**Hand-over: linear servo for indoor model aircraft**

The customer builds very small single-cell model aircraft and needs a micro linear servo: radio pulse in, straight push and pull on a control surface out. The servos he buys now crowd the fuselage. He wants 200,000 a year. It is a cheap product and every cent counts.

What it must do:
- Travel 9 mm, at 75 mm/s running free on 5 V.
- Move a 2 N load on 5 V. It is never meant to push on against a stop, but a jammed surface must not burn it out.
- Hold a trimmed surface against 2 N without drawing current. Flights last about ten minutes, with short moves and long rests.
- Know its position as soon as it is switched on.
- Weigh 1.5 g without lead and plug.

What it fits:
- Four posts, 2 mm high, on a flat tray. Their screws need 1.2 mm holes on 16 x 12.2 mm.
- Pushrods of 0.5 mm wire, which pass 7.4, 8.9 or 10.4 mm above the post tops, depending on the aircraft. All three must be usable.
- Room of 25 x 17 mm, and 15 mm up from the tray, with everything but the lead.
- Servos are fitted in mirrored pairs. This one is the right hand: looking towards the end where the lead leaves, the pushrod runs to the right of the middle.
- A receiver up to 80 mm away, with a three-pole 1.25 mm PicoBlade header. It gives 3.7 to 5 V, at most 1 A, and a pulse of 0.9 to 2.1 ms.

Surroundings: damp field air, dust, and up to 55 °C in a parked car. No protection against water is asked for.

Our shop is the usual one for small electromechanical goods: machining, sheet work, plastics, wire and fastener forming, plating, circuit assembly and some printing for samples. Motors, connectors, electronic parts and consumables come from catalogue suppliers.

# The design

## What 2 N at the top pushrod means

The full stroke at 75 mm/s takes 9 / 75 = 0.12 s. Four cases size the servo:

- moving 2 N at the highest rod, where the load tilts the output most
- holding 2 N with the power off
- stalling against a jammed surface
- running after heat and damp have changed the plastics

At 1.5 g, the larger pieces need more than one job each.

## Choosing the layout

| Choice | Taken | Alternative | Why it loses |
|---|---|---|---|
| Output | screw and sliding nut | rotary arm | 9 mm over ±45° needs a 6.4 mm arm, so 12.7 N mm. A 0.29 N mm motor needs at least 44:1, in several stages, and the arm can drive it back |
| Drive | one spur pair | motor directly on the screw | stalls at about 0.29 / 0.38 = 0.8 N |
| Shafts | side by side | in line | 12.75 mm of motor plus a 15.4 mm screw housing is 28 mm; 25 is allowed |
| Structure | circuit board as chassis | moulded case | a box of 22 x 15 x 7 mm has about 1,180 mm² of wall; 0.5 mm thick in nylon, it adds 0.7 g |
| Position | wiper on a straight track | counting screw turns | the stroke is 30 turns, and the count is lost at switch-off |

The board is 0.8 mm thick, with four ears on the given holes. Electronics go underneath, in the 2 mm beside the posts. The mechanism goes on top, with its screw 2.45 mm off the middle on the pushrod's side.

## From 86,000 rpm to 2 N

The motor is a bought 4 x 12 mm coreless type of 8 ohm: 86,000 rpm on 5 V and 0.29 N mm at stall. Eight teeth drive 34, which is 4.25:1. With a thread of M1.4 x 0.3:

- Speed: 86,000 / 4.25 x 0.3 / 60 = 101 mm/s.
- Screw torque: 0.29 x 4.25 = 1.23 N mm. I allow about 15% for losses in bridge, lead and gears, which leaves 1.04.
- Friction is taken as 0.13. A newton on the screw costs 0.14 N mm in the thread and 0.12 at the thrust face.
- Tilt adds guide friction. At the highest hole, 6.6 mm above the screw on a 4 mm slider, that is 2 x 0.13 x 6.6 / 4 = 43%. With the friction's own tilt, a newton there costs 0.38 N mm; at the lowest hole it costs 0.32.
- Stall is then 1.04 / 0.32 = 3.2 N at the lowest hole and 1.04 / 0.38 = 2.7 N at the highest.

The lead angle is atan(0.3 / (π x 1.18)) = 4.6°. The thread locks itself while friction stays above about 0.07, so no brake is needed.

## Keeping the tilt out of the thread

A 2 N load at the highest hole presses each end of the slider with about 2 x 6.6 / 4 = 3.3 N, up at one end and down at the other. The slider's shoulders run on two rails of the frame and its back runs under the cover, with 0.12 mm of play in all. The nut is tapped 0.08 mm over size so that the guides meet first. The slider can't turn with the screw: after about 2.5° the edges of its 2.8 mm wide body meet rails and cover. The horn stands through a 1.2 mm slot in the cover, which would stop it at about 3°.

The cover is 0.3 mm aluminium. Plastic has about a 25th of its stiffness, so a plastic cover would need to be about three times as thick to bend no more. Its three tabs fold under the board. Its skirts stay 0.2 mm clear of the board, so the tabs pull the frame down.

The frame's end walls are 13.8 mm apart. The 4 mm slider has 9.8 mm between them, and the controller stops it 0.4 mm short at each end.

## Two shafts 4.3 mm apart

From the screw outwards come half the slider (1.4 mm), a 0.15 mm gap, the motor cage's wall (0.8) and the cage's bore radius (1.95). That makes 4.3 mm.

The large gear reaches 3.65 mm below its shaft, and the shaft is only 3.0 mm above the board. So the gear hangs past the board's edge, 0.31 mm clear of it, and stays above the board's underside.

The motor enters from the rear with its pinion on. The 2.15 mm pinion passes the 2.28 mm hole that then grips the motor's 2.3 mm nose. The nose therefore has no play where the gear centres are set. Long teeth and deep roots absorb moulding scatter; I estimate a contact ratio of 1.27 under load and 1.09 in the widest acceptable frame.

Nylon would swell by about 0.8%, or 0.12 mm over the 15.4 mm frame, which is all of the screw's end play. The frame is therefore acetal.

## Pieces and how they are made

| Piece | Material | Process | What it asks of the shape |
|---|---|---|---|
| Board | FR4 | etched, routed, reflowed | slots for pegs, tabs and lead |
| Frame | acetal | injection moulding | two slides for the end faces and bores |
| Cover | aluminium 5052-H32 | progressive die | inside bends of one thickness; straight tabs until assembly |
| Lead screw | cold-heading steel C10C | headed, rolled, nickel-plated | head at one end only |
| Gear | PA6 | injection moulding | hub and teeth in one mould half |
| Pinion | PA6 | moulded solid, then drilled | a 0.275 mm rim round a core would not fill |
| Slider | PA6 | moulded, then tapped | parted on the horn's middle plane |
| Wiper | phosphor bronze | stamped, gold-plated | strip of its own width |
| Tracks | carbon and silver inks | screen-printed | straight stripes |

At 200,000 a year, tools for all of these are justified. Motor, electronic parts, wire, plug, contacts, inks, grease, solder and glue are bought.

## Reading position and feeding the motor

Two fingers under the slider bridge a carbon and a silver track, each 11.3 mm long. The controller reads the wiper as a share of the track's 2.5 V rail, so regulator error doesn't move the stroke's ends.

Stall current is 5 / 8 = 0.63 A, within the 1 A contacts and bridge. The controller cuts the motor after 0.2 s without movement. That is 3.1 W x 0.2 s = 0.6 J, or about 18 K in 0.09 g of copper.

A reversal at full speed would draw (5 + 5) / 8 = 1.25 A. So the controller must first short the motor through the bridge until the wiper stands still; the bridge can do this, but the rule isn't in the model yet. The motor's own 5 V then drives at most 5 / 8 = 0.63 A round the bridge, and none of it comes from the receiver. The restart draws 0.63 A again.

Three 0.6 mm wires pass through a slot behind the motor to pads underneath, where glue holds them. The lead is about 95 mm long. No wire moves with the slider.

## Assembly order and service

1. Print and cure the tracks, then reflow the parts underneath.
2. Stake the wiper to the slider, grease it and lay it on the rails.
3. Turn the screw in through rear wall, slider and front wall. Press on the gear against a 0.12 mm fork that sets the end play.
4. Press the frame into the board while the cage is empty, because the motor spreads the cage's leg and its pegs.
5. Press the pinion on the loose motor, and push the motor in from the rear.
6. Fit the cover over the horn and fold the tabs.
7. Solder the motor, fit the lead and glue it.

A worn servo is replaced whole.

## Check against the brief

| Target | Verdict |
|---|---|
| 9 mm stroke | met: 9.0 driven, 9.8 between stops |
| 75 mm/s free on 5 V | met by calculation: 101 mm/s |
| 2 N on 5 V | missed at the worst place. Nominal stall is 2.7 to 3.2 N, but a loose guide with a tight nut may cut the highest hole to an estimated 1.6 N. The limits of nut and guide must be set together, so that the tightest nut still lets the slider tilt onto the loosest guide; a wider nut adds lost motion |
| Hold 2 N unpowered | met by calculation; to be tested under vibration |
| Jam and flight duty | not shown: 18 K per cut-off takes the coil from 55 to 73 °C, but the wait before the next try isn't set. It must be worked out from the coil's cooling and heat limit; repeated moves to be tested |
| Position at switch-on | met |
| 1.5 g | missed: about 1.7 g (board with its parts 0.38, frame and cover 0.31, motor and pinion 0.65, screw and gear 0.24, slider 0.05, solder and glue 0.04). The motor is the heaviest piece, and a lighter one would cost force: will the customer take 1.7 g? |
| Posts and three rods | met for rods that leave towards the lead: holes at 7.4, 8.9 and 10.4 mm. The lowest is missed at the other end, where the gear reaches 7.45 mm and blocks a straight rod. Does any of the customer's lowest rods leave that way, and may it be cranked over the gear? |
| 25 x 17 x 15 mm | met: 22.0 x 15.2 x 13.6 mm from the tray |
| Right hand | met |
| Receiver, plug and reach | plug and reach met, with about 95 mm of lead. The pulse reaches the controller, but its scaling to 9 mm is still to be set. Current met by calculation at stall, with 0.63 A; missed at a reversal, with 1.25 A, until the controller shorts the motor first; to be tested. This delays each reversal a little |
| 55 °C and damp | end play met: about 0.05 mm goes to heat and 0.02 to damp, of 0.12. The nylon gears have no room left in the tightest frame: swollen by 0.8% they need 4.26 x 1.008 = 4.29 mm between shafts, and get 4.285. Their teeth or the frame's limits must change. Dust to be tested, as nothing is sealed |
| 200,000 a year, cheap | processes suit the volume; not costed, which must be done for pieces, tools and assembly before release |

Weak spots I accept, except the last two, which stay open:
- On 3.7 V the servo stalls at 0.76 / 0.38 = 2.0 N at the highest hole, so it has no margin there. Free speed falls to about 72 mm/s.
- At 2 N on the highest hole and 5 V, speed drops to about 101 x (1 - 2 / 2.7) = 26 mm/s.
- Lost motion when the load reverses is an estimated 0.4 mm at the lowest hole. The highest is 3 mm further up, which adds 2 x 0.12 / 4 x 3 = 0.18 mm, so about 0.6 mm there.
- Beside the motor the cover has no skirt. Its 1.3 mm strip, spanning 7.5 mm with half of the 3.3 N, sees about 160 MPa if both its ends are simply supported, and no tab holds the end at the gears. That is the alloy's least yield strength, and above its fatigue strength of about 115. A 0.4 mm cover would see 160 x (0.3 / 0.4)² = 90 MPa, and the end at the gears must be held down. Then this needs a test.
- The gear's press fit holds the screw's thrust one way, and must be tested warm and damp.

The model below doesn't have the new limits for nut and guide yet, nor the changes to cover, gears and controller. They hold up release, as do the customer's answers on weight and the lowest rod.

design.py (build123d, millimetres) builds the pieces and their assembly, and ends with product, the parts list, where each made piece names the folder of its shop programs. Its other words: bodies: what moves as one, the first standing still; joins: how the copies of a body hold; joints: a tree, each at 0 in the pose drawn; flexible: thin and springy; couples: gears, screws, belts and cables; cables: drawn only; order: each copy with the way it comes from, and how far; show: about six seconds of the product at work; stands: false if it is held, hung or bolted down; mounted: what a wall, door or bench holds; set: formed after fitting; in_place: wound, tied or threaded where it sits; yearly: how many are made in a year; spec: the ratings, loads, sizes and flows of such a product; lead: screwed in along its way; drives: what moves each axis; tools: tool points with their payload; tolerances: datums, sizes and fits that matter, by piece.

FILE: design.py
"""Micro linear servo, 1.5 g, right hand: a coreless motor, one spur pair and a lead screw on a circuit board."""

import math

from build123d import *


# Board. Its middle is the product's origin in x and y.
BOARD_T = 0.8
UNDER_BOARD = 1.8  # room for the SOIC-8 underneath
BOARD_TOP = UNDER_BOARD + BOARD_T
BOARD_L, BOARD_W = 19.2, 15.2  # over the ears
WAIST_L, WAIST_W = 17.6, 11.2
EAR_L, EAR_W, EAR_CLIP, EAR_BLEND = 3.2, 2.0, 0.6, 0.8
EAR_NECK, EAR_NECK_R, EAR_CLIP_R = 1.2, 1.3, 1.0
MOUNT_X, MOUNT_Y, MOUNT_D = 16.0, 12.2, 1.2
LEAD_SLOT_AT, LEAD_SLOT_L, LEAD_SLOT_W = (7.8, 3.4), 3.0, 1.2
BOARD_SLOT_L, BOARD_SLOT_W, TAB_SLOT_L = 2.0, 1.0, 1.8
LEAD_PAD_X, LEAD_PAD_PITCH = 5.2, 1.1
MOTOR_PAD_X, MOTOR_PAD_PITCH = 5.4, 2.2

# Axes. Frame, cover and tracks have their origin on the board, under the middle of the slider's travel.
HOUSING_X, SCREW_Y = -0.65, -2.45
AXIS_H = 3.0  # both shafts, above the board
CENTRES = 4.3
MOTOR_Y = SCREW_Y + CENTRES
STROKE = 9.0
SLIDER_AT = -0.8  # from the middle of its travel

# Frame, in acetal, which keeps its length and the gears' centres in damp air
DRAFT = 0.5
HOUSING_L, HOUSING_W, HOUSING_H = 15.4, 4.5, 4.75
WALL, CAGE_WALL = 0.8, 0.7
CHANNEL_L = HOUSING_L - 2 * WALL
CHANNEL_W = 2.1
RAIL_H = 2.2  # the slider's shoulders run on the rails
POST_L, POST_CHAMFER = 1.15, 0.2
BOSS_D, BOSS_L = 2.4, 0.3
JOURNAL_PLAY, EDGE_BREAK = 0.05, 0.05
CAGE_L, CAGE_FLARE = 8.15, 5  # the outer side spreads by CAGE_FLARE degrees
CAGE_R = 2.75
CAGE_LIP_H, CAGE_FRONT_H = 1.9, 1.15
HOOP_W, WINDOW_L, WINDOW_SILL, RIB_W = 1.0, 2.2, 3.9, 0.9
LEG_L, LEG_X, LEG_ARCH = 5.2, -3.6, 0.2
PEG_L, PEG_W, PEG_H, PEG_TAPER = 1.3, 0.8, 0.7, 3
REAR_PEG_Y = 1.6
PIN_PITCH, PIN_Y, PIN_HOLE = 3.1, -1.7, 0.8
PIN_D = PIN_HOLE + 0.08  # pressed into the board, so that the pins take the thrust and the motor's solder doesn't
GAP = 0.05  # where one piece locates another
SEAM = 0.15  # between the cover's cut edges and the frame
CAGE_GRIP = 0.1  # the open hoops spring apart by this much
PILOT_GRIP = 0.02  # the motor's nose sits in the front wall without play

# Cover
COVER_T, COVER_R = 0.3, 0.3
COVER_W = 4.4
TONGUE_W = COVER_W - 2 * (COVER_T + COVER_R)
SKIRT_L = HOUSING_L - 2 * (POST_L + SEAM)
SKIRT_LIFT = 0.2  # clear of the board and its copper, so that the tabs clamp the frame
SLOT_L, SLOT_W = 14.0, 1.2
NOTCH_L, NOTCH_H = 6.2, 1.5
TAB_W, TAB_FOLD = 1.3, 0.7  # TAB_FOLD: the flat that lies under the board
TAB_X = (NOTCH_L + TAB_W) / 2
EAVE_Y, RELIEF_W = 1.9, 0.3  # the flat edge beside the motor cage
SHORT_SKIRT_X = -HOUSING_L / 2 + CAGE_L + SEAM

# Lead screw, ISO metric M1.4 x 0.3, right hand, rolled to 6g. Its origin is the thrust face.
THREAD_D, PITCH = 1.4, 0.3
PITCH_D, THREAD_ROOT_D, FLANK_ANGLE = 1.18, 1.02, 30  # 1.19 with its nickel
NUT_OVERSIZE = 0.08  # on the pitch diameter of 6H, so that the slider meets its guides before its nut cocks
END_PLAY = 0.12  # in all; 40 K of warmth take 0.06 of it and damp air 0.02
SCREW_L, THREAD_END = 19.1, 14.65  # from the thrust face
JOURNAL_L, RUN_OUT_L = 0.65, 1.5 * PITCH
SEAT_D = 1.0
NECK_D, NECK_L = 2.2, 0.25
HEAD_D, HEAD_H, HEAD_R, HEAD_UNDER_R = 2.5, 0.9, 0.5, 0.12
CROSS_L, CROSS_W, CROSS_DEPTH, CROSS_CONE_D = 1.5, 0.3, 0.55, 1.0
TIP_CHAMFER = 0.1
THREAD_START = JOURNAL_L + RUN_OUT_L
THRUST_X = HOUSING_X + HOUSING_L / 2 + BOSS_L + END_PLAY / 2

# Spur pair, with long teeth and deep roots. It runs free from 4.26 between the shafts. The teeth push the shafts to 4.33 through their plays, where the
# contact ratio is 1.27; to 4.285 in the tightest frame that passes, and to 4.375 in the widest, where it is 1.09.
MODULE, PRESSURE_ANGLE = 0.2, 20
PINION_TEETH, GEAR_TEETH = 8, 34
PINION_SHIFT, GEAR_SHIFT = 0.45, -0.25
PINION_D, GEAR_D = 2.15, 7.3
PINION_ROOT_D, GEAR_ROOT_D = 1.15, 6.25
PINION_L, GEAR_W = 2.4, 1.0
TOOTH_LEAD = 0.25  # the chamfer with which the pinion finds the gear's teeth
HUB_D, HUB_L = 2.1, 0.7  # the hub keeps the gear 0.31 off the board's edge
PRESS = 0.1  # interference of the gear on its diamond-knurled seat, which holds the screw's thrust one way
LEAD_IN = 0.1
ROOT_R = 0.06
RATIO = GEAR_TEETH / PINION_TEETH
GEAR_X = HOUSING_X - HOUSING_L / 2 - END_PLAY / 2
PINION_X = -8.6

# Slider. Its origin is on the screw's axis. Its shoulders run on the rails and its back under the cover, which takes the horn's tilting moment off the thread.
SLIDER_L = 4.0
SLIDER_W, FOOT_W, GUIDE_PLAY = 2.8, 1.9, 0.12
SLIDER_DROP = 1.8  # axis to sole
SLIDER_H = HOUSING_H - COVER_T - RAIL_H - GUIDE_PLAY
SHOULDER_Z = RAIL_H + GUIDE_PLAY / 2 - AXIS_H
HORN_W, HORN_T, HORN_H, HORN_TIP_W, HORN_CROWN = 3.0, 1.0, 7.8, 2.1, 0.6
HORN_ROOT = HOUSING_H - AXIS_H
HORN_HOLE_D, HORN_HOLE_H, HORN_HOLE_PITCH = 0.6, 3.6, 1.5
STUD_X, STUD_RUN, STUD_W, STUD_HEAD_W, STUD_HEAD_H = -0.75, 0.5, 0.5, 0.9, 0.3  # one oblong stud
GREASE_T, GREASE_RIM = 0.02, 0.1  # a film so thin isn't thrown off the screw

# Wiper and tracks. The wiper is a hairpin: its spine springs with its fingers, 0.35 in all, at 0.02 N a finger and 280 MPa.
# The spine is drawn flat, and all of that preload is bent into the fingers' knees
WIPER_T, WIPER_R = 0.05, 0.1
WIPER_L, WIPER_W, WIPER_ROOT, WIPER_SPINE_W, FINGER_W = 3.0, FOOT_W, 0.4, 0.85, 0.4
FINGER_SLOPE, FINGER_TOE = 26, 0.25
WIPER_HOLE = 0.55
TRACK_X, TRACK_L, TRACK_W = -1.2, 11.3, 0.6  # centred on the fingers' travel
TRACK_T = 0.05  # the cured ink, with the copper or mask under it
TRACK_Y = (WIPER_W - FINGER_W) / 2

# Motor, 4 x 12 coreless. Its origin is the can's front face.
MOTOR_D, MOTOR_L, CAN_T = 4.0, 12.0, 0.2
NOSE_D, NOSE_L = 2.3, 0.8  # wider than the pinion, which passes through the nose's pilot
SHAFT_D, SHAFT_OUT = 0.6, 4.7
KNURL_D, KNURL_L, KNURL_FROM = 0.64, 2.0, 1.2  # over the crests, under the pinion
CAP_L, CAP_SPIGOT, DISC_D, DISC_T = 0.35, 1.6, 4.1, 0.4
CRIMPS, CRIMP_W, CRIMP_L = 4, 0.4, 0.6
TUBE_D, TUBE_BORE, TUBE_L, BUSH_L, BUSH_PLAY = 1.5, 1.2, 8.8, 1.0, 0.01
MAGNET_D, MAGNET_L = 2.7, 7.6
COIL_D, COIL_T, COIL_FROM, COIL_HUB = 3.4, 0.25, 0.7, 0.7
COMMUTATOR_D, COMMUTATOR_L, BRUSH_D = 0.9, 1.6, 0.15
CAP_FLOOR = 0.4  # inside the can
MOTOR_AIR = 0.2  # axial room round the rotor
MOTOR_X = HOUSING_X - HOUSING_L / 2 + CAGE_WALL
DISC_X = MOTOR_X + MOTOR_L + CAP_L + DISC_T
BEAD_D, BEAD_H, TERMINAL_D, TERMINAL_H = 1.4, 1.2, 1.1, 2.5

# Lead and plug, 1.25 mm pitch as Molex PicoBlade 51021-0300. The plug's origin is under its rear face.
WIRE_D, WIRE_PITCH, WIRE_RISE = 0.6, 0.65, 62  # 32 AWG; the cores climb through the slot at WIRE_RISE degrees
MOTOR_LEAD_D = 0.3
PLUG_PITCH, PLUG_L, PLUG_W, PLUG_H = 1.25, 3.95, 4.2, 3.2
PLUG_FLANGE_W, PLUG_FLANGE_L = 5.5, 0.6
CONTACT_L, CONTACT_W, CONTACT_H, CONTACT_Z = 3.3, 0.8, 1.3, 1.7
LANCE_L, LANCE_SLIT, PLUG_WINDOW_L, PIN_ENTRY = 1.8, 0.12, 1.0, 0.5
PLUG_AT, PLUG_HEADING = (7.7, -44.2), 193
GLUE_AT, GLUE_L, GLUE_W, GLUE_H = (5.6, 3.4), 2.8, 4.2, 1.5

LOW = (Align.CENTER, Align.CENTER, Align.MIN)
HIGH = (Align.CENTER, Align.CENTER, Align.MAX)
ALONG_X = Rot(0, 90, 0)


def tan(degrees):
    return math.tan(math.radians(degrees))


# Where the frame's pegs and the cover's tabs pass through the board, from the housing's origin
LEG_Y = CENTRES + CAGE_R + AXIS_H * tan(CAGE_FLARE)
LEG_PEGS = [(LEG_X + side * (LEG_L - PEG_L) / 2, LEG_Y - PEG_W / 2) for side in (-1, 1)]
REAR_PEGS = [((HOUSING_L - PEG_W) / 2, side * REAR_PEG_Y) for side in (-1, 1)]
PINS = [(side * PIN_PITCH / 2, PIN_Y) for side in (-1, 1)]
TAB_SLOTS = [(sx * TAB_X, sy * (TONGUE_W + BOARD_SLOT_W) / 2) for sx in (-1, 1) for sy in (-1, 1)]
WINDOWS_X = [-HOUSING_L / 2 + CAGE_L - HOOP_W - WINDOW_L / 2 - k * (HOOP_W + WINDOW_L) for k in range(2)]


def on_board(points):
    return [(HOUSING_X + x, SCREW_Y + y) for x, y in points]


def board_outline():
    """The waisted outline with its four ears, whose corners are scalloped."""
    x, y, waist_x, waist_y = BOARD_L / 2, BOARD_W / 2, WAIST_L / 2, WAIST_W / 2
    root = x - EAR_L
    with BuildSketch() as outline:
        with BuildLine():
            Line((0, waist_y), (root - EAR_BLEND, waist_y))
            RadiusArc((root - EAR_BLEND, waist_y), (root, waist_y + EAR_BLEND), -EAR_BLEND)
            Line((root, waist_y + EAR_BLEND), (root, y - EAR_CLIP))
            RadiusArc((root, y - EAR_CLIP), (root + EAR_CLIP, y), -EAR_CLIP_R)
            Line((root + EAR_CLIP, y), (x - EAR_CLIP, y))
            RadiusArc((x - EAR_CLIP, y), (x, y - EAR_CLIP), -EAR_CLIP_R)
            Line((x, y - EAR_CLIP), (x, y - EAR_W))
            RadiusArc((x, y - EAR_W), (waist_x, y - EAR_W - EAR_NECK), -EAR_NECK_R)
            Line((waist_x, y - EAR_W - EAR_NECK), (waist_x, 0))
            mirror(about=Plane.XZ)
            mirror(about=Plane.YZ)
        make_face()
    return outline.sketch


def make_board():
    with BuildPart() as board:
        with BuildSketch():
            add(board_outline())
            with GridLocations(MOUNT_X, MOUNT_Y, 2, 2):
                Circle(MOUNT_D / 2, mode=Mode.SUBTRACT)
            with Locations(LEAD_SLOT_AT):
                SlotOverall(LEAD_SLOT_L, LEAD_SLOT_W, rotation=90, mode=Mode.SUBTRACT)
            with Locations(*on_board(TAB_SLOTS)):
                SlotOverall(TAB_SLOT_L, BOARD_SLOT_W, mode=Mode.SUBTRACT)
            with Locations(*on_board(LEG_PEGS)):
                SlotOverall(BOARD_SLOT_L, BOARD_SLOT_W, mode=Mode.SUBTRACT)
            with Locations(*on_board(REAR_PEGS)):
                SlotOverall(BOARD_SLOT_L, BOARD_SLOT_W, rotation=90, mode=Mode.SUBTRACT)
            with Locations(*on_board(PINS)):
                Circle(PIN_HOLE / 2, mode=Mode.SUBTRACT)
        extrude(amount=BOARD_T)
    return board.part


def make_track():
    """A stripe of conductive ink, as it lies on the board after curing."""
    with BuildPart() as track:
        with BuildSketch():
            RectangleRounded(TRACK_L, TRACK_W, TRACK_W / 4)
        extrude(amount=TRACK_T)
    return track.part


def cage_section(floor):
    """The motor cage seen along the shaft, from the housing's inner rail to its flared outer side, above floor."""
    with BuildSketch() as section:
        with Locations((CENTRES, AXIS_H)):
            Circle(CAGE_R)
        Polygon((CENTRES - CAGE_R, 0), (LEG_Y, 0), (CENTRES + CAGE_R, AXIS_H), (CENTRES - CAGE_R, AXIS_H), align=None)
        split(bisect_by=Plane.XZ.offset(-floor), keep=Keep.BOTTOM)
    return section.sketch


def bore(d, depth, lead=LEAD_IN):
    """A hole along -x from the origin, with a lead-in at its mouth."""
    with BuildPart() as hole:
        with BuildSketch():
            Polygon((0, 0), (0, d / 2 + lead), (-lead, d / 2), (-depth, d / 2), (-depth, 0), align=None)
        revolve(axis=Axis.X)
    return hole.part


def frame_bores():
    """The screw's rear and front bearing, the motor's seat and the pilot for its nose."""
    front = -HOUSING_L / 2
    return [Pos(-front + BOSS_L, 0, AXIS_H) * bore(THREAD_D + JOURNAL_PLAY, BOSS_L + WALL + GAP, EDGE_BREAK),
            Pos(front, 0, AXIS_H) * Rot(0, 0, 180) * bore(SEAT_D + JOURNAL_PLAY, WALL + GAP, EDGE_BREAK),
            Pos(front + CAGE_L, CENTRES, AXIS_H) * bore(MOTOR_D - CAGE_GRIP, CAGE_L - CAGE_WALL),
            Pos(front + CAGE_WALL, CENTRES, AXIS_H) * bore(NOSE_D - PILOT_GRIP, CAGE_WALL)]


def make_frame():
    front, rear = -HOUSING_L / 2, HOUSING_L / 2
    seat_h = HOUSING_H - COVER_T
    with BuildPart() as frame:
        # rails, which carry the slider and the cover's skirts
        with BuildSketch(Plane.YZ):
            Trapezoid(CHANNEL_W + 2 * (WALL + GAP / 2), RAIL_H, 90 - DRAFT, align=(Align.CENTER, Align.MIN))
        extrude(amount=rear, both=True)
        # end blocks, whose corner posts locate the cover
        with BuildSketch(Plane.XZ):
            for side in (-1, 1):
                foot = rear - POST_L
                corners = [(side * foot, 0), (side * rear, 0), (side * rear, HOUSING_H), (side * (foot + HOUSING_H * tan(DRAFT)), HOUSING_H)]
                Polygon(*corners[::side], align=None)
        blocks = extrude(amount=HOUSING_W, both=True, mode=Mode.PRIVATE)
        with BuildSketch(Plane.YZ):
            Trapezoid(HOUSING_W + 2 * GAP, HOUSING_H, 90 - DRAFT, align=(Align.CENTER, Align.MIN))
            chamfer(vertices().group_by(Axis.Y)[-1], POST_CHAMFER)
        add(blocks & extrude(amount=rear, both=True, mode=Mode.PRIVATE))
        with Locations((0, 0, seat_h)):
            Box(HOUSING_L, TONGUE_W + 2 * GAP, COVER_T, align=LOW, mode=Mode.SUBTRACT)
        # the slider's way runs on to the end walls
        with Locations((0, 0, RAIL_H)):
            Box(CHANNEL_L, TONGUE_W + 2 * GAP, HOUSING_H, align=LOW, mode=Mode.SUBTRACT)
        # pad that fills the notch in the cover
        with Locations((0, -COVER_W / 2, 0)):
            Box(NOTCH_L - 2 * SEAM, WALL, NOTCH_H - SEAM, align=(Align.CENTER, Align.MIN, Align.MIN))
        # motor cage, its front wall and its leg
        with BuildSketch(Plane.YZ.offset(front)):
            add(cage_section(CAGE_LIP_H))
        extrude(amount=CAGE_L)
        with BuildSketch(Plane.YZ.offset(front)):
            add(cage_section(CAGE_FRONT_H))
        extrude(amount=CAGE_WALL)
        with BuildSketch(Plane.YZ.offset(LEG_X)):
            Polygon((LEG_Y - PEG_W, 0), (LEG_Y, 0), (LEG_Y - CAGE_LIP_H * tan(CAGE_FLARE), CAGE_LIP_H), (LEG_Y - PEG_W - CAGE_LIP_H * tan(CAGE_FLARE), CAGE_LIP_H), align=None)
        extrude(amount=LEG_L / 2, both=True)
        with Locations((LEG_X, LEG_Y, 0)):
            Box(LEG_L - 2 * PEG_L, 4 * PEG_W, LEG_ARCH, align=LOW, mode=Mode.SUBTRACT)
        # four windows leave three hoops and a rib
        with BuildSketch(Plane.XY.offset(WINDOW_SILL)):
            with Locations(*[(x, CENTRES + side * (RIB_W + CAGE_R) / 2) for x in WINDOWS_X for side in (-1, 1)]):
                Rectangle(WINDOW_L, CAGE_R)
        extrude(amount=CAGE_R, mode=Mode.SUBTRACT)
        # the foot's channel, cored from below
        with BuildSketch():
            Rectangle(CHANNEL_L, CHANNEL_W + GAP)
        extrude(amount=RAIL_H, taper=DRAFT, mode=Mode.SUBTRACT)
        # thrust boss, the screw's bearings and the motor's seat
        with Locations(Pos(rear, 0, AXIS_H) * ALONG_X):
            Cylinder(BOSS_D / 2, BOSS_L, align=LOW)
        add(frame_bores(), mode=Mode.SUBTRACT)
        # four pegs and the two pressed pins
        with BuildSketch():
            with Locations(*LEG_PEGS):
                Rectangle(PEG_L, PEG_W)
            with Locations(*REAR_PEGS):
                Rectangle(PEG_W, PEG_L)
        extrude(amount=-PEG_H, taper=PEG_TAPER)
        with Locations(*PINS):
            Cylinder(PIN_D / 2, PEG_H, align=HIGH)
        chamfer(frame.edges().filter_by(GeomType.CIRCLE).group_by(Axis.Z)[0], 2 * LEAD_IN, LEAD_IN)
    return frame.part


TAB_DROP = BOARD_T - COVER_R + math.pi / 2 * (COVER_R + COVER_T / 2) + TAB_FOLD  # a straight tab's tip, below the board's top


def make_cover(folded=True):
    half, inner = COVER_W / 2, COVER_W / 2 - COVER_T
    with BuildPart() as cover:
        # the channel section
        with BuildSketch(Plane.YZ) as section:
            Rectangle(COVER_W, HOUSING_H, align=(Align.CENTER, Align.MIN))
            fillet(section.vertices().group_by(Axis.Y)[-1], COVER_R + COVER_T)
            with BuildSketch(mode=Mode.SUBTRACT) as inside:
                Rectangle(2 * inner, HOUSING_H - COVER_T, align=(Align.CENTER, Align.MIN))
                fillet(inside.vertices().group_by(Axis.Y)[-1], COVER_R)
        extrude(amount=SKIRT_L / 2, both=True)
        split(bisect_by=Plane.XY.offset(SKIRT_LIFT))
        # the inner skirt stops at the motor cage, and the outer one has a notch
        with Locations((SHORT_SKIRT_X, TONGUE_W / 2, 0)):
            Box(SKIRT_L, COVER_W, HOUSING_H, align=(Align.MAX, Align.MIN, Align.MIN), mode=Mode.SUBTRACT)
        with Locations((0, -half, 0)):
            Box(NOTCH_L, 4 * COVER_T, NOTCH_H, align=LOW, mode=Mode.SUBTRACT)
        # tongues, eave and the horn's slot
        with BuildSketch(Plane.XY.offset(HOUSING_H)):
            Rectangle(HOUSING_L, TONGUE_W)
            with Locations((-SKIRT_L / 2, 0)):
                Rectangle(SKIRT_L / 2 + SHORT_SKIRT_X - RELIEF_W, EAVE_Y, align=(Align.MIN, Align.MIN))
        extrude(amount=-COVER_T)
        with BuildSketch(Plane.XY.offset(HOUSING_H)):
            RectangleRounded(SLOT_L, SLOT_W, COVER_T / 2)
        extrude(amount=-COVER_T, mode=Mode.SUBTRACT)
        # three tabs, folded under the board
        for x, side in ((-TAB_X, -1), (TAB_X, -1), (TAB_X, 1)):
            with BuildSketch(Plane.YZ.offset(x)):
                with BuildLine():
                    y = side * (half - COVER_T / 2)
                    if folded:
                        z = -BOARD_T - COVER_T / 2
                        FilletPolyline((y, SKIRT_LIFT), (y, z), (side * (TONGUE_W / 2 - TAB_FOLD), z), radius=COVER_R + COVER_T / 2)
                    else:
                        Line((y, SKIRT_LIFT), (y, -TAB_DROP))
                trace(line_width=COVER_T)
            extrude(amount=TAB_W / 2, both=True)
    return cover.part


def make_lead_screw():
    top, major, flank, root = NECK_L + HEAD_H, THREAD_D / 2, PITCH_D / 2, THREAD_ROOT_D / 2
    with BuildPart() as screw:
        # gear seat, shank, the thread's run-out, journal, thrust neck and pan head
        with BuildSketch(Plane.XZ) as half:
            Polygon((0, -SCREW_L), (SEAT_D / 2 - TIP_CHAMFER, -SCREW_L), (SEAT_D / 2, TIP_CHAMFER - SCREW_L), (SEAT_D / 2, -THREAD_END - PITCH / 2), (major, -THREAD_END),
                    (major, -THREAD_START), (flank, PITCH / 3 - THREAD_START), (flank, -JOURNAL_L - PITCH / 2), (major, -JOURNAL_L), (major, 0),
                    (NECK_D / 2, 0), (NECK_D / 2, NECK_L), (HEAD_D / 2, NECK_L), (HEAD_D / 2, top), (CROSS_CONE_D / 2, top), (0, top - CROSS_CONE_D / 2), align=None)
            fillet(half.vertices().group_by(Axis.X)[-1].sort_by(Axis.Y)[-1], HEAD_R)
            fillet(half.vertices().group_by(Axis.X)[-1].sort_by(Axis.Y)[0], HEAD_UNDER_R)
        revolve(axis=Axis.Z)
        with BuildSketch(Plane.XY.offset(top)):
            Rectangle(CROSS_L, CROSS_W)
            Rectangle(CROSS_W, CROSS_L)
        extrude(amount=-CROSS_DEPTH, mode=Mode.SUBTRACT)
        # the thread: its groove is half a pitch wide at the pitch diameter
        over = major + PITCH / 30
        narrow, wide = (PITCH / 4 + (r - flank) * tan(FLANK_ANGLE) for r in (root, over))
        with BuildSketch(Plane.XZ, mode=Mode.PRIVATE) as groove:
            Polygon((root, -narrow), (over, -wide), (over, wide), (root, narrow), align=None)
        turn = sweep(groove.sketch, Edge.make_helix(PITCH, PITCH, major), is_frenet=True, mode=Mode.PRIVATE)
        with Locations(*[(0, 0, -THREAD_START - k * PITCH) for k in range(1, int((THREAD_END - THREAD_START) / PITCH) + 3)]):
            add(turn, mode=Mode.SUBTRACT)
    return screw.part


def toothed(teeth, shift, tip_d, root_d):
    """The outline of an involute spur wheel, with a tooth on +x."""
    alpha = math.radians(PRESSURE_ANGLE)
    base_r, root_r, tip_r = MODULE * teeth / 2 * math.cos(alpha), root_d / 2, tip_d / 2

    def flank(r, side, turn):
        roll = math.acos(min(base_r / r, 1))
        half = (math.pi / 2 + 2 * shift * math.tan(alpha)) / teeth + math.tan(alpha) - alpha - math.tan(roll) + roll
        return r * math.cos(turn + side * half), r * math.sin(turn + side * half)

    foot_r, step = root_r + ROOT_R, 2 * math.pi / teeth
    start_r = max(base_r, foot_r)
    radii = [start_r, (start_r + tip_r) / 2, tip_r]
    with BuildSketch() as wheel:
        with BuildLine():
            for turn in (k * step for k in range(teeth)):
                for side in (-1, 1):
                    ThreePointArc(*[flank(r, side, turn) for r in radii])
                    if foot_r < base_r:
                        Line(flank(foot_r, side, turn), flank(base_r, side, turn))
                RadiusArc(flank(tip_r, 1, turn), flank(tip_r, -1, turn), tip_r)
                ThreePointArc(flank(foot_r, 1, turn), flank(root_r, 0, turn + step / 2), flank(foot_r, -1, turn + step))
        make_face()
    return wheel.sketch


def make_gear():
    with BuildPart() as gear:
        Cylinder(HUB_D / 2, HUB_L, align=HIGH)
        with BuildSketch(Plane.XY.offset(-HUB_L)):
            add(toothed(GEAR_TEETH, GEAR_SHIFT, GEAR_D, GEAR_ROOT_D))
        extrude(amount=-GEAR_W)
        Hole((SEAT_D - PRESS) / 2)
        chamfer(gear.edges().filter_by(GeomType.CIRCLE).group_by(Axis.Z)[-1].sort_by(SortBy.RADIUS)[0], LEAD_IN)
    return gear.part


def make_pinion():
    with BuildPart() as pinion:
        with BuildSketch():
            add(toothed(PINION_TEETH, PINION_SHIFT, PINION_D, PINION_ROOT_D))
        extrude(amount=-PINION_L)
        # the teeth's outer ends are chamfered
        with Locations((0, 0, -PINION_L)):
            Cone(PINION_D / 2 - TOOTH_LEAD, PINION_D / 2 - TOOTH_LEAD + PINION_L, PINION_L, align=LOW, mode=Mode.INTERSECT)
        Hole(SHAFT_D / 2)
        chamfer(pinion.edges().filter_by(GeomType.CIRCLE).group_by(Axis.Z)[-1].sort_by(SortBy.LENGTH)[-1], EDGE_BREAK)
    return pinion.part


def stud_area(width):
    return STUD_RUN * width + math.pi * width**2 / 4


STUD_PROUD = STUD_HEAD_H * stud_area(STUD_HEAD_W) / stud_area(STUD_W)  # what the stud stands out of the wiper before it is staked


def make_slider(staked=True):
    with BuildPart() as slider:
        # foot and nut
        with BuildSketch(Plane.YZ):
            with Locations((0, SHOULDER_Z)):
                Rectangle(FOOT_W, SHOULDER_Z + SLIDER_DROP, align=(Align.CENTER, Align.MAX))
                Rectangle(SLIDER_W, SLIDER_H, align=(Align.CENTER, Align.MIN))
        extrude(amount=SLIDER_L / 2, both=True)
        # horn
        with BuildSketch(Plane.XZ):
            brow = HORN_H - HORN_CROWN
            with BuildLine():
                Polyline((-HORN_TIP_W / 2, brow), (-HORN_W / 2, HORN_ROOT), (-HORN_W / 2, 0), (HORN_W / 2, 0), (HORN_W / 2, HORN_ROOT), (HORN_TIP_W / 2, brow))
                ThreePointArc((HORN_TIP_W / 2, brow), (0, HORN_H), (-HORN_TIP_W / 2, brow))
            make_face()
            with Locations(*[(0, HORN_HOLE_H + k * HORN_HOLE_PITCH) for k in range(3)]):
                Circle(HORN_HOLE_D / 2, mode=Mode.SUBTRACT)
        extrude(amount=HORN_T / 2, both=True)
        # the wiper's stud and its head
        with BuildSketch(Plane((STUD_X, 0, -SLIDER_DROP))):
            SlotCenterToCenter(STUD_RUN, STUD_W)
        extrude(amount=-WIPER_T - (0 if staked else STUD_PROUD))
        if staked:
            with BuildSketch(Plane((STUD_X, 0, -SLIDER_DROP - WIPER_T))):
                SlotCenterToCenter(STUD_RUN, STUD_HEAD_W)
            extrude(amount=-STUD_HEAD_H)
        with Locations(ALONG_X):
            Cylinder(THREAD_D / 2, SLIDER_L, mode=Mode.SUBTRACT)
    return slider.part


def make_slider_grease():
    """The film in the nut, and the rim that gathers at each of its ends."""
    with BuildPart() as film:
        Cylinder(THREAD_D / 2 + GREASE_T, SLIDER_L)
        with Locations(*[(0, 0, side * (SLIDER_L + GREASE_RIM) / 2) for side in (-1, 1)]):
            Cylinder(THREAD_D / 2 + 2 * GREASE_RIM, GREASE_RIM)
        Hole(THREAD_D / 2)
    return film.part


def make_thrust_grease():
    """The film on a thrust face."""
    with BuildPart() as film:
        Cylinder(HUB_D / 2, GREASE_T, align=LOW)
        Hole(THREAD_D / 2)
    return film.part


# A finger falls from the slider's sole to the track, and turns up again at its toe.
WIPER_FALL = AXIS_H - SLIDER_DROP - TRACK_T - WIPER_T
WIPER_MID_R = WIPER_R + WIPER_T / 2
FINGER_L = WIPER_FALL / math.sin(math.radians(FINGER_SLOPE)) - 2 * WIPER_MID_R * tan(FINGER_SLOPE / 2)  # its straight


def make_wiper():
    heel = -WIPER_L / 2
    with BuildPart() as wiper:
        with BuildSketch():
            with Locations((heel, 0)):
                Rectangle(WIPER_ROOT, WIPER_W, align=(Align.MIN, Align.CENTER))
                Rectangle(WIPER_L, WIPER_SPINE_W, align=(Align.MIN, Align.CENTER))
            with Locations((-STUD_X, 0)):
                SlotCenterToCenter(STUD_RUN, WIPER_HOLE, mode=Mode.SUBTRACT)
        extrude(amount=-WIPER_T)
        for side in (-1, 1):
            with BuildSketch(Plane.XZ.offset(side * TRACK_Y)):
                with BuildLine():
                    knee = JernArc((heel + WIPER_ROOT, -WIPER_T / 2), (1, 0), WIPER_MID_R, -FINGER_SLOPE)
                    leg = PolarLine(knee @ 1, FINGER_L, -FINGER_SLOPE)
                    crown = JernArc(leg @ 1, leg % 1, WIPER_MID_R, 2 * FINGER_SLOPE)
                    PolarLine(crown @ 1, FINGER_TOE, FINGER_SLOPE)
                trace(line_width=WIPER_T)
            extrude(amount=FINGER_W / 2, both=True)
    return wiper.part


def make_motor_can():
    with BuildPart() as can:
        Cylinder(MOTOR_D / 2, MOTOR_L, align=LOW)
        fillet(can.edges().filter_by(GeomType.CIRCLE).sort_by(Axis.Z)[0], CAN_T)
        Cylinder(NOSE_D / 2, NOSE_L, align=HIGH)
        chamfer(can.edges().filter_by(GeomType.CIRCLE).sort_by(Axis.Z)[0], LEAD_IN)
        # dents in the rim hold the brush cap
        with Locations((0, 0, MOTOR_L)):
            with PolarLocations(MOTOR_D / 2, CRIMPS, 180 / CRIMPS):
                Box(CAN_T, CRIMP_W, CRIMP_L, align=HIGH, mode=Mode.SUBTRACT)
        with Locations((0, 0, CAN_T)):
            Cylinder(MOTOR_D / 2 - CAN_T, MOTOR_L, align=LOW, mode=Mode.SUBTRACT)
        Cylinder(TUBE_D / 2, TUBE_L, align=LOW)
        Hole(TUBE_BORE / 2)
    return can.part


def make_motor_magnet():
    with BuildPart() as magnet:
        Cylinder(MAGNET_D / 2, MAGNET_L, align=LOW)
        Hole(TUBE_D / 2)
    return magnet.part


def make_motor_bush():
    with BuildPart() as bush:
        Cylinder(TUBE_BORE / 2, BUSH_L, align=LOW)
        Hole((SHAFT_D + BUSH_PLAY) / 2)
    return bush.part


def make_motor_rotor():
    hub = TUBE_L + GAP
    with BuildPart() as rotor:
        # cup-shaped coil, hub and commutator
        with Locations((0, 0, COIL_FROM)):
            Cylinder(COIL_D / 2, hub + COIL_HUB - COIL_FROM, align=LOW)
            Cylinder(COIL_D / 2 - COIL_T, hub - COIL_FROM, align=LOW, mode=Mode.SUBTRACT)
        with Locations((0, 0, hub + COIL_HUB)):
            Cylinder(COMMUTATOR_D / 2, COMMUTATOR_L, align=LOW)
        Hole(SHAFT_D / 2)
    return rotor.part


def make_motor_shaft():
    with BuildPart() as shaft:
        # it runs through the commutator to the cap's floor, which backs it while the pinion is pressed on
        with Locations((0, 0, -SHAFT_OUT)):
            Cylinder(SHAFT_D / 2, SHAFT_OUT + MOTOR_L - CAP_FLOOR - GAP, align=LOW)
        chamfer(shaft.edges().filter_by(GeomType.CIRCLE).sort_by(Axis.Z)[0], TIP_CHAMFER)
        with Locations((0, 0, -KNURL_FROM)):
            Cylinder(KNURL_D / 2, KNURL_L, align=HIGH)
    return shaft.part


def make_motor_cap():
    room = MOTOR_D / 2 - CAN_T - 2 * CAN_T
    with BuildPart() as cap:
        Cylinder(MOTOR_D / 2, CAP_L, align=LOW)
        Cylinder(MOTOR_D / 2 - CAN_T, CAP_SPIGOT, align=HIGH)
        with Locations((0, 0, -CAP_FLOOR)):
            Cylinder(room, CAP_SPIGOT, align=HIGH, mode=Mode.SUBTRACT)
        # two wire brushes lie on the commutator
        with Locations(*[Pos(0, side * (COMMUTATOR_D + BRUSH_D) / 2, -CAP_SPIGOT * 3 / 4) * ALONG_X for side in (-1, 1)]):
            Cylinder(BRUSH_D / 2, 2 * room)
    return cap.part


def make_motor_terminals():
    with BuildPart() as disc:
        Cylinder(DISC_D / 2, DISC_T, align=LOW)
    return disc.part


def make_solder_joint():
    """A bead on the board's pad, a neck round the motor's lead and a bead on its terminal."""
    reach = DISC_X - MOTOR_PAD_X
    with BuildPart() as joint:
        with Locations((0, 0, BEAD_H - BEAD_D / 2)):
            Sphere(BEAD_D / 2)
        with Locations((reach, 0, TERMINAL_H)):
            Sphere(TERMINAL_D / 2)
        with BuildSketch(Plane.XY.offset(BEAD_H / 2)):
            Circle(TERMINAL_D / 3)
        with BuildSketch(Plane.XY.offset(TERMINAL_H)):
            with Locations((reach + TERMINAL_D / 8, 0)):
                Circle(TERMINAL_D / 4)
        loft()
        split(bisect_by=Plane.XY)
        with Locations((reach, 0, AXIS_H - DISC_D / 2)):
            Box(BEAD_D, 2 * BEAD_D, DISC_D, align=(Align.MAX, Align.CENTER, Align.MIN), mode=Mode.SUBTRACT)
    return joint.part


def make_glue_blob():
    with BuildPart() as blob:
        with BuildSketch():
            SlotOverall(GLUE_W, GLUE_L, rotation=90)
        extrude(amount=-GLUE_H)
        fillet(blob.edges().group_by(Axis.Z)[0], GLUE_L / 2 - 4 * GAP)
    return blob.part


def make_plug_housing():
    top = CONTACT_Z + CONTACT_H / 2
    poles = [k * PLUG_PITCH for k in (-1, 0, 1)]
    with BuildPart() as plug:
        Box(PLUG_L, PLUG_W, PLUG_H, align=(Align.MIN, Align.CENTER, Align.MIN))
        chamfer(plug.edges().filter_by(Axis.Z).group_by(Axis.X)[-1], PLUG_FLANGE_L / 2)
        Box(PLUG_FLANGE_L, PLUG_FLANGE_W, PLUG_H, align=(Align.MIN, Align.CENTER, Align.MIN))
        # a cavity and a pin entry for each pole
        with Locations(*[(0, y, CONTACT_Z) for y in poles]):
            Box(PLUG_L - PIN_ENTRY, CONTACT_W, CONTACT_H, align=(Align.MIN, Align.CENTER, Align.CENTER), mode=Mode.SUBTRACT)
            Box(PLUG_L, PIN_ENTRY, PIN_ENTRY, align=(Align.MIN, Align.CENTER, Align.CENTER), mode=Mode.SUBTRACT)
        # windows, and the slits that free the lances
        with BuildSketch(Plane.XY.offset(top)):
            with Locations(*[(PLUG_FLANGE_L + LANCE_L, y) for y in poles]):
                Rectangle(PLUG_WINDOW_L, CONTACT_W, align=(Align.MIN, Align.CENTER))
                with GridLocations(0, CONTACT_W - LANCE_SLIT, 1, 2):
                    Rectangle(LANCE_L, LANCE_SLIT, align=(Align.MAX, Align.CENTER))
        extrude(amount=PLUG_H, mode=Mode.SUBTRACT)
    return plug.part


def make_plug_contact():
    with BuildPart() as contact:
        Box(CONTACT_L, CONTACT_W, CONTACT_H, align=(Align.MAX, Align.CENTER, Align.CENTER))
        Box(CONTACT_L / 2, PIN_ENTRY, PIN_ENTRY, align=(Align.MAX, Align.CENTER, Align.CENTER), mode=Mode.SUBTRACT)
        # the barb that the lance catches
        with Locations((PLUG_FLANGE_L + LANCE_L + PIN_ENTRY - PLUG_L, 0, CONTACT_H / 2)):
            Box(PLUG_WINDOW_L * 3 / 4, CONTACT_W / 2, PIN_ENTRY, align=(Align.MIN, Align.CENTER, Align.MIN))
    return contact.part


# The lead lies as a flat three-core ribbon: x, y and height of its middle, and its twist in degrees
LEAD_PATH = [(10.5, 3.2, 4.2, 50), (13.1, 2.5, 4.1, 105), (17.3, 1.1, 3.2, 160), (21.3, -0.4, 2.4, 185), (25.9, -2.5, 1.7, 215), (29.7, -4.8, 1.2, 275), (33.7, -7.9, 1, 320),
             (37.4, -11.4, 1, 330), (40.3, -14.9, 1, 330), (42.6, -18.8, 1, 325), (43.2, -22.7, 1, 315), (42.1, -27.1, 1, 300), (40.1, -31.4, 1, 280), (38, -35.4, 1, 315),
             (35.7, -38.7, 1, 335), (32.6, -41.5, 1, 360), (29.2, -43.3, 1, 375), (25.2, -44.6, 1, 420), (21.2, -45.1, 1, 475), (17, -44.5, 1, 490), (13.1, -43.8, 1.3, 445), (10.3, -43.7, 1.6, 385)]
AXIS_Z = BOARD_TOP + AXIS_H
PLUG = Pos(*PLUG_AT, 0) * Rot(0, 0, PLUG_HEADING)


def wire(pole):
    """The way of one core from its pad under the board, up through the slot and along the lead to its contact. pole: -1 black, 0 red, 1 white."""
    slot_x, slot_y = LEAD_SLOT_AT
    rise = tuple(Vector(1, 0, tan(WIRE_RISE)).normalized())
    way = [((LEAD_PAD_X, slot_y + pole * LEAD_PAD_PITCH, UNDER_BOARD - WIRE_D / 2), (1, 0, -0.7)), ((slot_x, slot_y + pole * WIRE_PITCH, UNDER_BOARD + BOARD_T / 2), rise)]
    middle = [Vector(slot_x, slot_y, BOARD_TOP), *[Vector(p[:3]) for p in LEAD_PATH], Vector(*PLUG_AT, CONTACT_Z)]
    for before, here, after, (*_, twist) in zip(middle, middle[1:], middle[2:], LEAD_PATH):
        ahead = Vector((after - before).X, (after - before).Y, (after - here).Z).normalized()
        across = Vector(-ahead.Y, ahead.X, 0).normalized() * math.cos(math.radians(twist)) - Vector(0, 0, math.sin(math.radians(twist)))
        way.append((tuple(here + across * pole * WIRE_PITCH), tuple(ahead)))
    end = PLUG * Pos(PLUG_L - PIN_ENTRY - CONTACT_L, pole * PLUG_PITCH, CONTACT_Z)
    way.append((tuple(end.position), tuple(end.x_axis.direction)))
    return [["base", list(at), list(ahead)] for at, ahead in way]


def motor_lead(side):
    """The bare lead from one of the motor's terminals down to its pad."""
    y = MOTOR_Y + side * MOTOR_PAD_PITCH / 2
    ends = [Vector(DISC_X + MOTOR_LEAD_D / 2, y, BOARD_TOP + TERMINAL_H), Vector(MOTOR_PAD_X, y, BOARD_TOP)]
    return [["base", list(end), list((ends[1] - ends[0]).normalized())] for end in ends]

if __name__ == "__main__":
    housing = Pos(HOUSING_X, SCREW_Y, BOARD_TOP)
    nut = housing * Pos(SLIDER_AT, 0, AXIS_H)
    motor = Pos(MOTOR_X, MOTOR_Y, AXIS_Z) * ALONG_X
    track, film, bush, joint, contact = make_track(), make_thrust_grease(), make_motor_bush(), make_solder_joint(), make_plug_contact()
    assembly = Compound(children=[
        Pos(0, 0, UNDER_BOARD) * make_board(),  # Board-1
        housing * Pos(TRACK_X, -TRACK_Y, 0) * track,  # Carbon track-1
        housing * Pos(TRACK_X, TRACK_Y, 0) * track,  # Silver track-1
        housing * make_frame(),  # Frame-1
        housing * make_cover(),  # Cover-1
        Pos(THRUST_X, SCREW_Y, AXIS_Z) * ALONG_X * make_lead_screw(),  # Lead screw-1
        Pos(GEAR_X, SCREW_Y, AXIS_Z) * ALONG_X * Rot(0, 0, 90 + 180 / GEAR_TEETH) * make_gear(),  # Gear-1
        Pos(PINION_X, MOTOR_Y, AXIS_Z) * ALONG_X * Rot(0, 0, -90) * make_pinion(),  # Pinion-1
        nut * make_slider(),  # Slider-1
        nut * Pos(0, 0, -SLIDER_DROP) * Rot(0, 0, 180) * make_wiper(),  # Wiper-1
        nut * ALONG_X * make_slider_grease(),  # Slider grease-1
        *[Pos(x, SCREW_Y, AXIS_Z) * ALONG_X * film for x in (THRUST_X - GREASE_T, GEAR_X)],  # Thrust grease
        motor * make_motor_can(),  # Motor can-1
        motor * Pos(0, 0, TUBE_L - MAGNET_L - MOTOR_AIR) * make_motor_magnet(),  # Motor magnet-1
        *[motor * Pos(0, 0, z) * bush for z in (-NOSE_L, TUBE_L - BUSH_L)],  # Motor bush
        motor * make_motor_rotor(),  # Motor rotor-1
        motor * make_motor_shaft(),  # Motor shaft-1
        motor * Pos(0, 0, MOTOR_L) * make_motor_cap(),  # Motor brush cap-1
        motor * Pos(0, 0, MOTOR_L + CAP_L) * make_motor_terminals(),  # Motor terminal disc-1
        *[Pos(MOTOR_PAD_X, MOTOR_Y + side * MOTOR_PAD_PITCH / 2, BOARD_TOP) * joint for side in (-1, 1)],  # Solder joint
        Pos(*GLUE_AT, UNDER_BOARD) * make_glue_blob(),  # Glue blob-1
        PLUG * make_plug_housing(),  # Plug housing-1
        *[PLUG * Pos(PLUG_L - PIN_ENTRY, pole * PLUG_PITCH, CONTACT_Z) * contact for pole in (-1, 0, 1)],  # Plug contact
    ])

MOTOR = "coreless DC motor 4 x 12, 5 V, 8 ohm, 86000 rpm, 0.29 mN m at stall, knurled shaft"
GREASE = "PTFE grease for plastics, Molykote EM-30L"
MOTOR_PARTS = ["Motor can-1", "Motor magnet-1", "Motor bush-1", "Motor bush-2", "Motor rotor-1", "Motor shaft-1", "Motor brush cap-1", "Motor terminal disc-1"]
CONTACTS = ["Plug contact-1", "Plug contact-2", "Plug contact-3"]
THRUST_FILMS = ["Thrust grease-1", "Thrust grease-2"]
LOW_END, HIGH_END = -STROKE / 2 - SLIDER_AT, STROKE / 2 - SLIDER_AT

product = {
    "name": "Micro linear servo actuator, 1.5 g",
    "yearly": 200000,
    "pieces": {
        "Board": {"folder": "board", "material": "FR4", "finish": "#0f5585 plastic"},
        "Carbon track": {"bought": "resistor ink of carbon in phenolic resin, 290 ohm a square, screen-printed on the board: 5 kohm", "material": "resin", "finish": "black plastic", "grams": 0.0003},
        "Silver track": {"bought": "conductor ink of silver in phenolic resin, 0.02 ohm a square, screen-printed on the board", "material": "resin", "finish": "#c9cacc plastic", "grams": 0.0006},
        "Frame": {"folder": "frame", "material": "acetal (POM)", "finish": "#ebe7e2 plastic"},
        "Cover": {"folder": "cover", "material": "aluminium 5052-H32", "finish": "aluminium", "set": True},
        "Lead screw": {"folder": "lead_screw", "material": "cold-heading steel C10C", "finish": "nickel",
                       "threads": [{"male": True, "d": THREAD_D, "pitch": PITCH, "from": [0, 0, -THREAD_END], "to": [0, 0, -THREAD_START]}]},
        "Gear": {"folder": "gear", "material": "PA6", "finish": "#f4f3f0 plastic"},
        "Pinion": {"folder": "pinion", "material": "PA6", "finish": "#ecebec plastic"},
        "Slider": {"folder": "slider", "material": "PA6", "finish": "#f6f5f2 plastic", "set": True,
                   "threads": [{"male": False, "d": THREAD_D, "pitch": PITCH, "from": [-SLIDER_L / 2, 0, 0], "to": [SLIDER_L / 2, 0, 0]}]},
        "Wiper": {"folder": "wiper", "material": "phosphor bronze", "finish": "gold", "flexible": True},
        "Slider grease": {"bought": f"{GREASE}, on the thread and the slider's shoulders and back", "material": "grease", "finish": "white plastic", "grams": 0.002},
        "Thrust grease": {"bought": f"{GREASE}, on a thrust face and its journal", "material": "grease", "finish": "white plastic", "grams": 0.0002},
        "Motor can": {"bought": MOTOR, "material": "steel", "finish": "nickel", "grams": 0.26},
        "Motor magnet": {"bought": MOTOR, "material": "steel", "finish": "dark grey paint", "grams": 0.21},
        "Motor bush": {"bought": MOTOR, "material": "bronze", "finish": "bronze", "grams": 0.005},
        "Motor rotor": {"bought": MOTOR, "material": "copper", "finish": "copper", "grams": 0.09},
        "Motor shaft": {"bought": MOTOR, "material": "steel", "finish": "stainless steel", "grams": 0.04},
        "Motor brush cap": {"bought": MOTOR, "material": "PA6", "finish": "#b8605a plastic", "grams": 0.02},
        "Motor terminal disc": {"bought": MOTOR, "material": "FR4", "finish": "#cdb5a0 plastic", "grams": 0.01},
        "Solder joint": {"bought": "solder SAC305", "material": "tin", "finish": "tin", "grams": 0.015},
        "Glue blob": {"bought": "yellow neoprene adhesive", "material": "rubber", "finish": "#d3cd7c plastic", "grams": 0.012},
        "Plug housing": {"bought": "plug housing Molex PicoBlade 51021-0300, 3 poles, 1.25 mm", "material": "PA6", "finish": "white plastic", "grams": 0.04},  # PA66
        "Plug contact": {"bought": "crimp contact Molex 50058, 1 A", "material": "phosphor bronze", "finish": "tin", "grams": 0.01},
    },
    "bodies": {"base": ["Board-1"], "slider": ["Slider-1", "Wiper-1", "Slider grease-1"], "screw": ["Lead screw-1", "Gear-1", *THRUST_FILMS],
               "rotor": ["Motor rotor-1", "Motor shaft-1", "Pinion-1"]},
    "joins": [
        ["Carbon track-1", "Board-1", "glue"], ["Silver track-1", "Board-1", "glue"],  # the ink's own resin bonds it to pads and mask
        ["Cover-1", "Board-1", "stake"],  # its tabs are folded, not upset, and so clamp the frame to the board
        ["Slider-1", "Wiper-1", "stake"],
        ["Frame-1", "Board-1", "press"], ["Motor can-1", "Frame-1", "press"], ["Gear-1", "Lead screw-1", "press"], ["Pinion-1", "Motor shaft-1", "press"],
        *[[f"Solder joint-{k}", other, "solder"] for k in (1, 2) for other in ("Board-1", "Motor terminal disc-1")],
        ["Glue blob-1", "Board-1", "glue"], *[[contact, "Plug housing-1", "snap"] for contact in CONTACTS],
    ],
    "joints": [
        {"name": "stroke", "type": "slide", "on": "base", "moves": "slider", "at": [HOUSING_X + SLIDER_AT, SCREW_Y, AXIS_Z], "axis": [1, 0, 0], "range": [LOW_END, HIGH_END]},
        {"name": "screw", "type": "hinge", "on": "base", "moves": "screw", "at": [HOUSING_X, SCREW_Y, AXIS_Z], "axis": [1, 0, 0]},
        {"name": "rotor", "type": "hinge", "on": "base", "moves": "rotor", "at": [MOTOR_X, MOTOR_Y, AXIS_Z], "axis": [1, 0, 0]},
    ],
    # The rotor drives the screw and the screw the slider; they are listed from the controlled axis back
    "couples": [
        {"follows": "screw", "drive": "stroke", "ratio": -360 / PITCH, "between": ["Lead screw-1", "Slider-1"]},
        {"follows": "rotor", "drive": "screw", "ratio": -RATIO, "between": ["Pinion-1", "Gear-1"]},
    ],
    # 86000 rpm through 34:8 and the 0.3 lead is 100 mm/s unloaded on 5 V, and 72 on 3.7 V. After bridge, lead and gears the screw stalls at 1.04 N mm on 5 V and 0.76 on 3.7 V.
    # At a friction of 0.13, thread, thrust face and shoulders take 0.32 N mm a newton at the lowest hole and 0.38 at the highest: 3.2 and 2.7 N on 5 V, 2.4 and 2.0 N on 3.7 V.
    # The rated force is for moves, each of which warms the coil by 7 K; the screw holds it without current.
    # The controller brakes over the last millimetre, and ends the stroke 0.4 short of the end walls, which are the hard stops.
    "drives": [{"joint": "stroke", "by": ["Motor can-1", "Motor rotor-1"], "rated": 2, "peak": 2.7, "speed": 75}],
    "tools": [{"on": "Slider-1", "at": [HOUSING_X + SLIDER_AT, SCREW_Y, AXIS_Z + HORN_HOLE_H], "payload_kg": 0.2}],
    # Supply: 3.7 to 5 V from the receiver, 0.6 A at stall, by the plug's 1 A contacts and the red and black cores to J1. It feeds the bridge Q1 to Q4, the controller U1 and the regulator U2.
    # Track rail: 2.5 V, 0.5 mA, from U2 to the carbon track and to a second analogue input of U1, which takes the wiper's reading as a share of it.
    # Command: the white core brings the 0.9 to 2.1 ms pulse to J1, and R1 leads it to U1.
    # Motor: 8 ohm, by two bare leads from the pads J2. Two of U1's pins each switch one side of the 1 A bridge: unlike they drive, alike they brake, and no state shorts the supply.
    # U1 cuts it when the wiper stands still for 0.2 s under drive. There is no holding brake and no stop button: without power the screw locks itself.
    # Position: the carbon lies on the 2.5 V and ground pads at its ends. The wiper joins it to the silver, which lies on the pad that goes to U1's analogue input.
    # If the wiper lifts, R2 draws that input out of range and U1 stops the motor. No cable moves.
    "cables": [*[{"d": WIRE_D, "finish": colour, "through": wire(pole)} for pole, colour in ((-1, "black plastic"), (0, "#e02420 plastic"), (1, "white plastic"))],
               *[{"d": MOTOR_LEAD_D, "finish": "tin", "through": motor_lead(side)} for side in (-1, 1)]],
    "order": [
        {"put": ["Board-1"]},
        {"put": ["Carbon track-1", "Silver track-1"], "in_place": "poured"},  # printed and cured in the panel, before the parts are placed
        {"group": "mechanism", "steps": [
            {"put": ["Frame-1"]},
            {"group": "nut", "steps": [{"put": ["Wiper-1"]}, {"put": ["Slider-1"], "from": [0, 0, 1], "travel": 3}, {"put": ["Slider grease-1"], "in_place": "poured"}]},
            {"put": ["@nut"], "from": [0, 0, 1], "travel": 8},  # its shoulders land on the rails, with the nut in line with the bearings
            {"put": ["Thrust grease-1"], "from": [1, 0, 0], "travel": 3}, {"put": ["Thrust grease-2"], "from": [-1, 0, 0], "travel": 3},  # dabbed on
            {"put": ["Lead screw-1"], "from": [1, 0, 0], "travel": 22, "lead": PITCH, "at": [THRUST_X, SCREW_Y, AXIS_Z]},
            # The press's nest backs the screw's head, and its fixed fork, END_PLAY thick, lies between neck and boss. The hub goes home on the front wall.
            {"put": ["Gear-1"], "from": [-1, 0, 0], "travel": 6},
        ]},
        {"put": ["@mechanism"], "from": [0, 0, 1], "travel": 6},  # with its cage empty, as the can spreads the leg and its pegs
        # The motor stands on its rear, and the bored ram stops on the shaft's tip.
        {"group": "motor", "steps": [{"put": MOTOR_PARTS}, {"put": ["Pinion-1"], "from": [-1, 0, 0], "travel": 6}]},
        {"put": ["@motor"], "from": [1, 0, 0], "travel": 22},  # the free rotor turns into mesh, and the can stops on the front wall, which the nest backs
        {"put": ["Cover-1"], "from": [0, 0, 1], "travel": 15},
        {"put": ["Solder joint-1", "Solder joint-2"], "from": [1, 0, 0], "travel": 5},
        {"group": "plug", "steps": [{"put": ["Plug housing-1"]}, {"put": CONTACTS, "from": list(-(PLUG.x_axis.direction)), "travel": 6}]},
        {"put": ["@plug"], "from": [0, 0, 1], "travel": 6},  # it comes crimped on its cores, which are threaded through the slot and soldered to J1
        {"put": ["Glue blob-1"], "in_place": "poured"},
    ],
    "show": [{"move": {"stroke": HIGH_END}, "seconds": 1.5}, {"move": {"stroke": LOW_END}, "seconds": 2.5}, {"move": {"stroke": 0}, "seconds": 1.5}],
    # The two bores that set the gears' centres, and the seats of both wheels
    "tolerances": {"Frame": {"datums": [[0, -HOUSING_W / 3, 0], [(CAGE_WALL - HOUSING_L) / 2, 0, AXIS_H]],
                             "features": [{"at": [(CAGE_WALL - HOUSING_L) / 2, CENTRES, AXIS_H], "position": 0.09}]},
                   "Gear": {"features": [{"at": [0, 0, -HUB_L], "size": [0, 0.06]}]},
                   "Lead screw": {"features": [{"at": [SEAT_D / 2, 0, GEAR_X - THRUST_X - HUB_L], "size": [-0.021, 0]}]},
                   "Pinion": {"features": [{"at": [0, 0, -PINION_L / 2], "size": [-0.01, 0.01]}]}},
    "stands": False,
    "mounted": ["Board-1"],
    "spec": {
        "grams": 1.6,
        "volts": 5,
        "watts": 3,  # at stall
        "work": [{"drive": "stroke", "by": "motor", "out": "stroke", "travel": STROKE, "newtons": 2, "rated": 2}],
        "loads": [{"on": "Slider-1", "newtons": 2, "way": [1, 0, 0], "at": [HOUSING_X + SLIDER_AT, SCREW_Y, AXIS_Z + HORN_HOLE_H + 2 * HORN_HOLE_PITCH]}],
    },
}
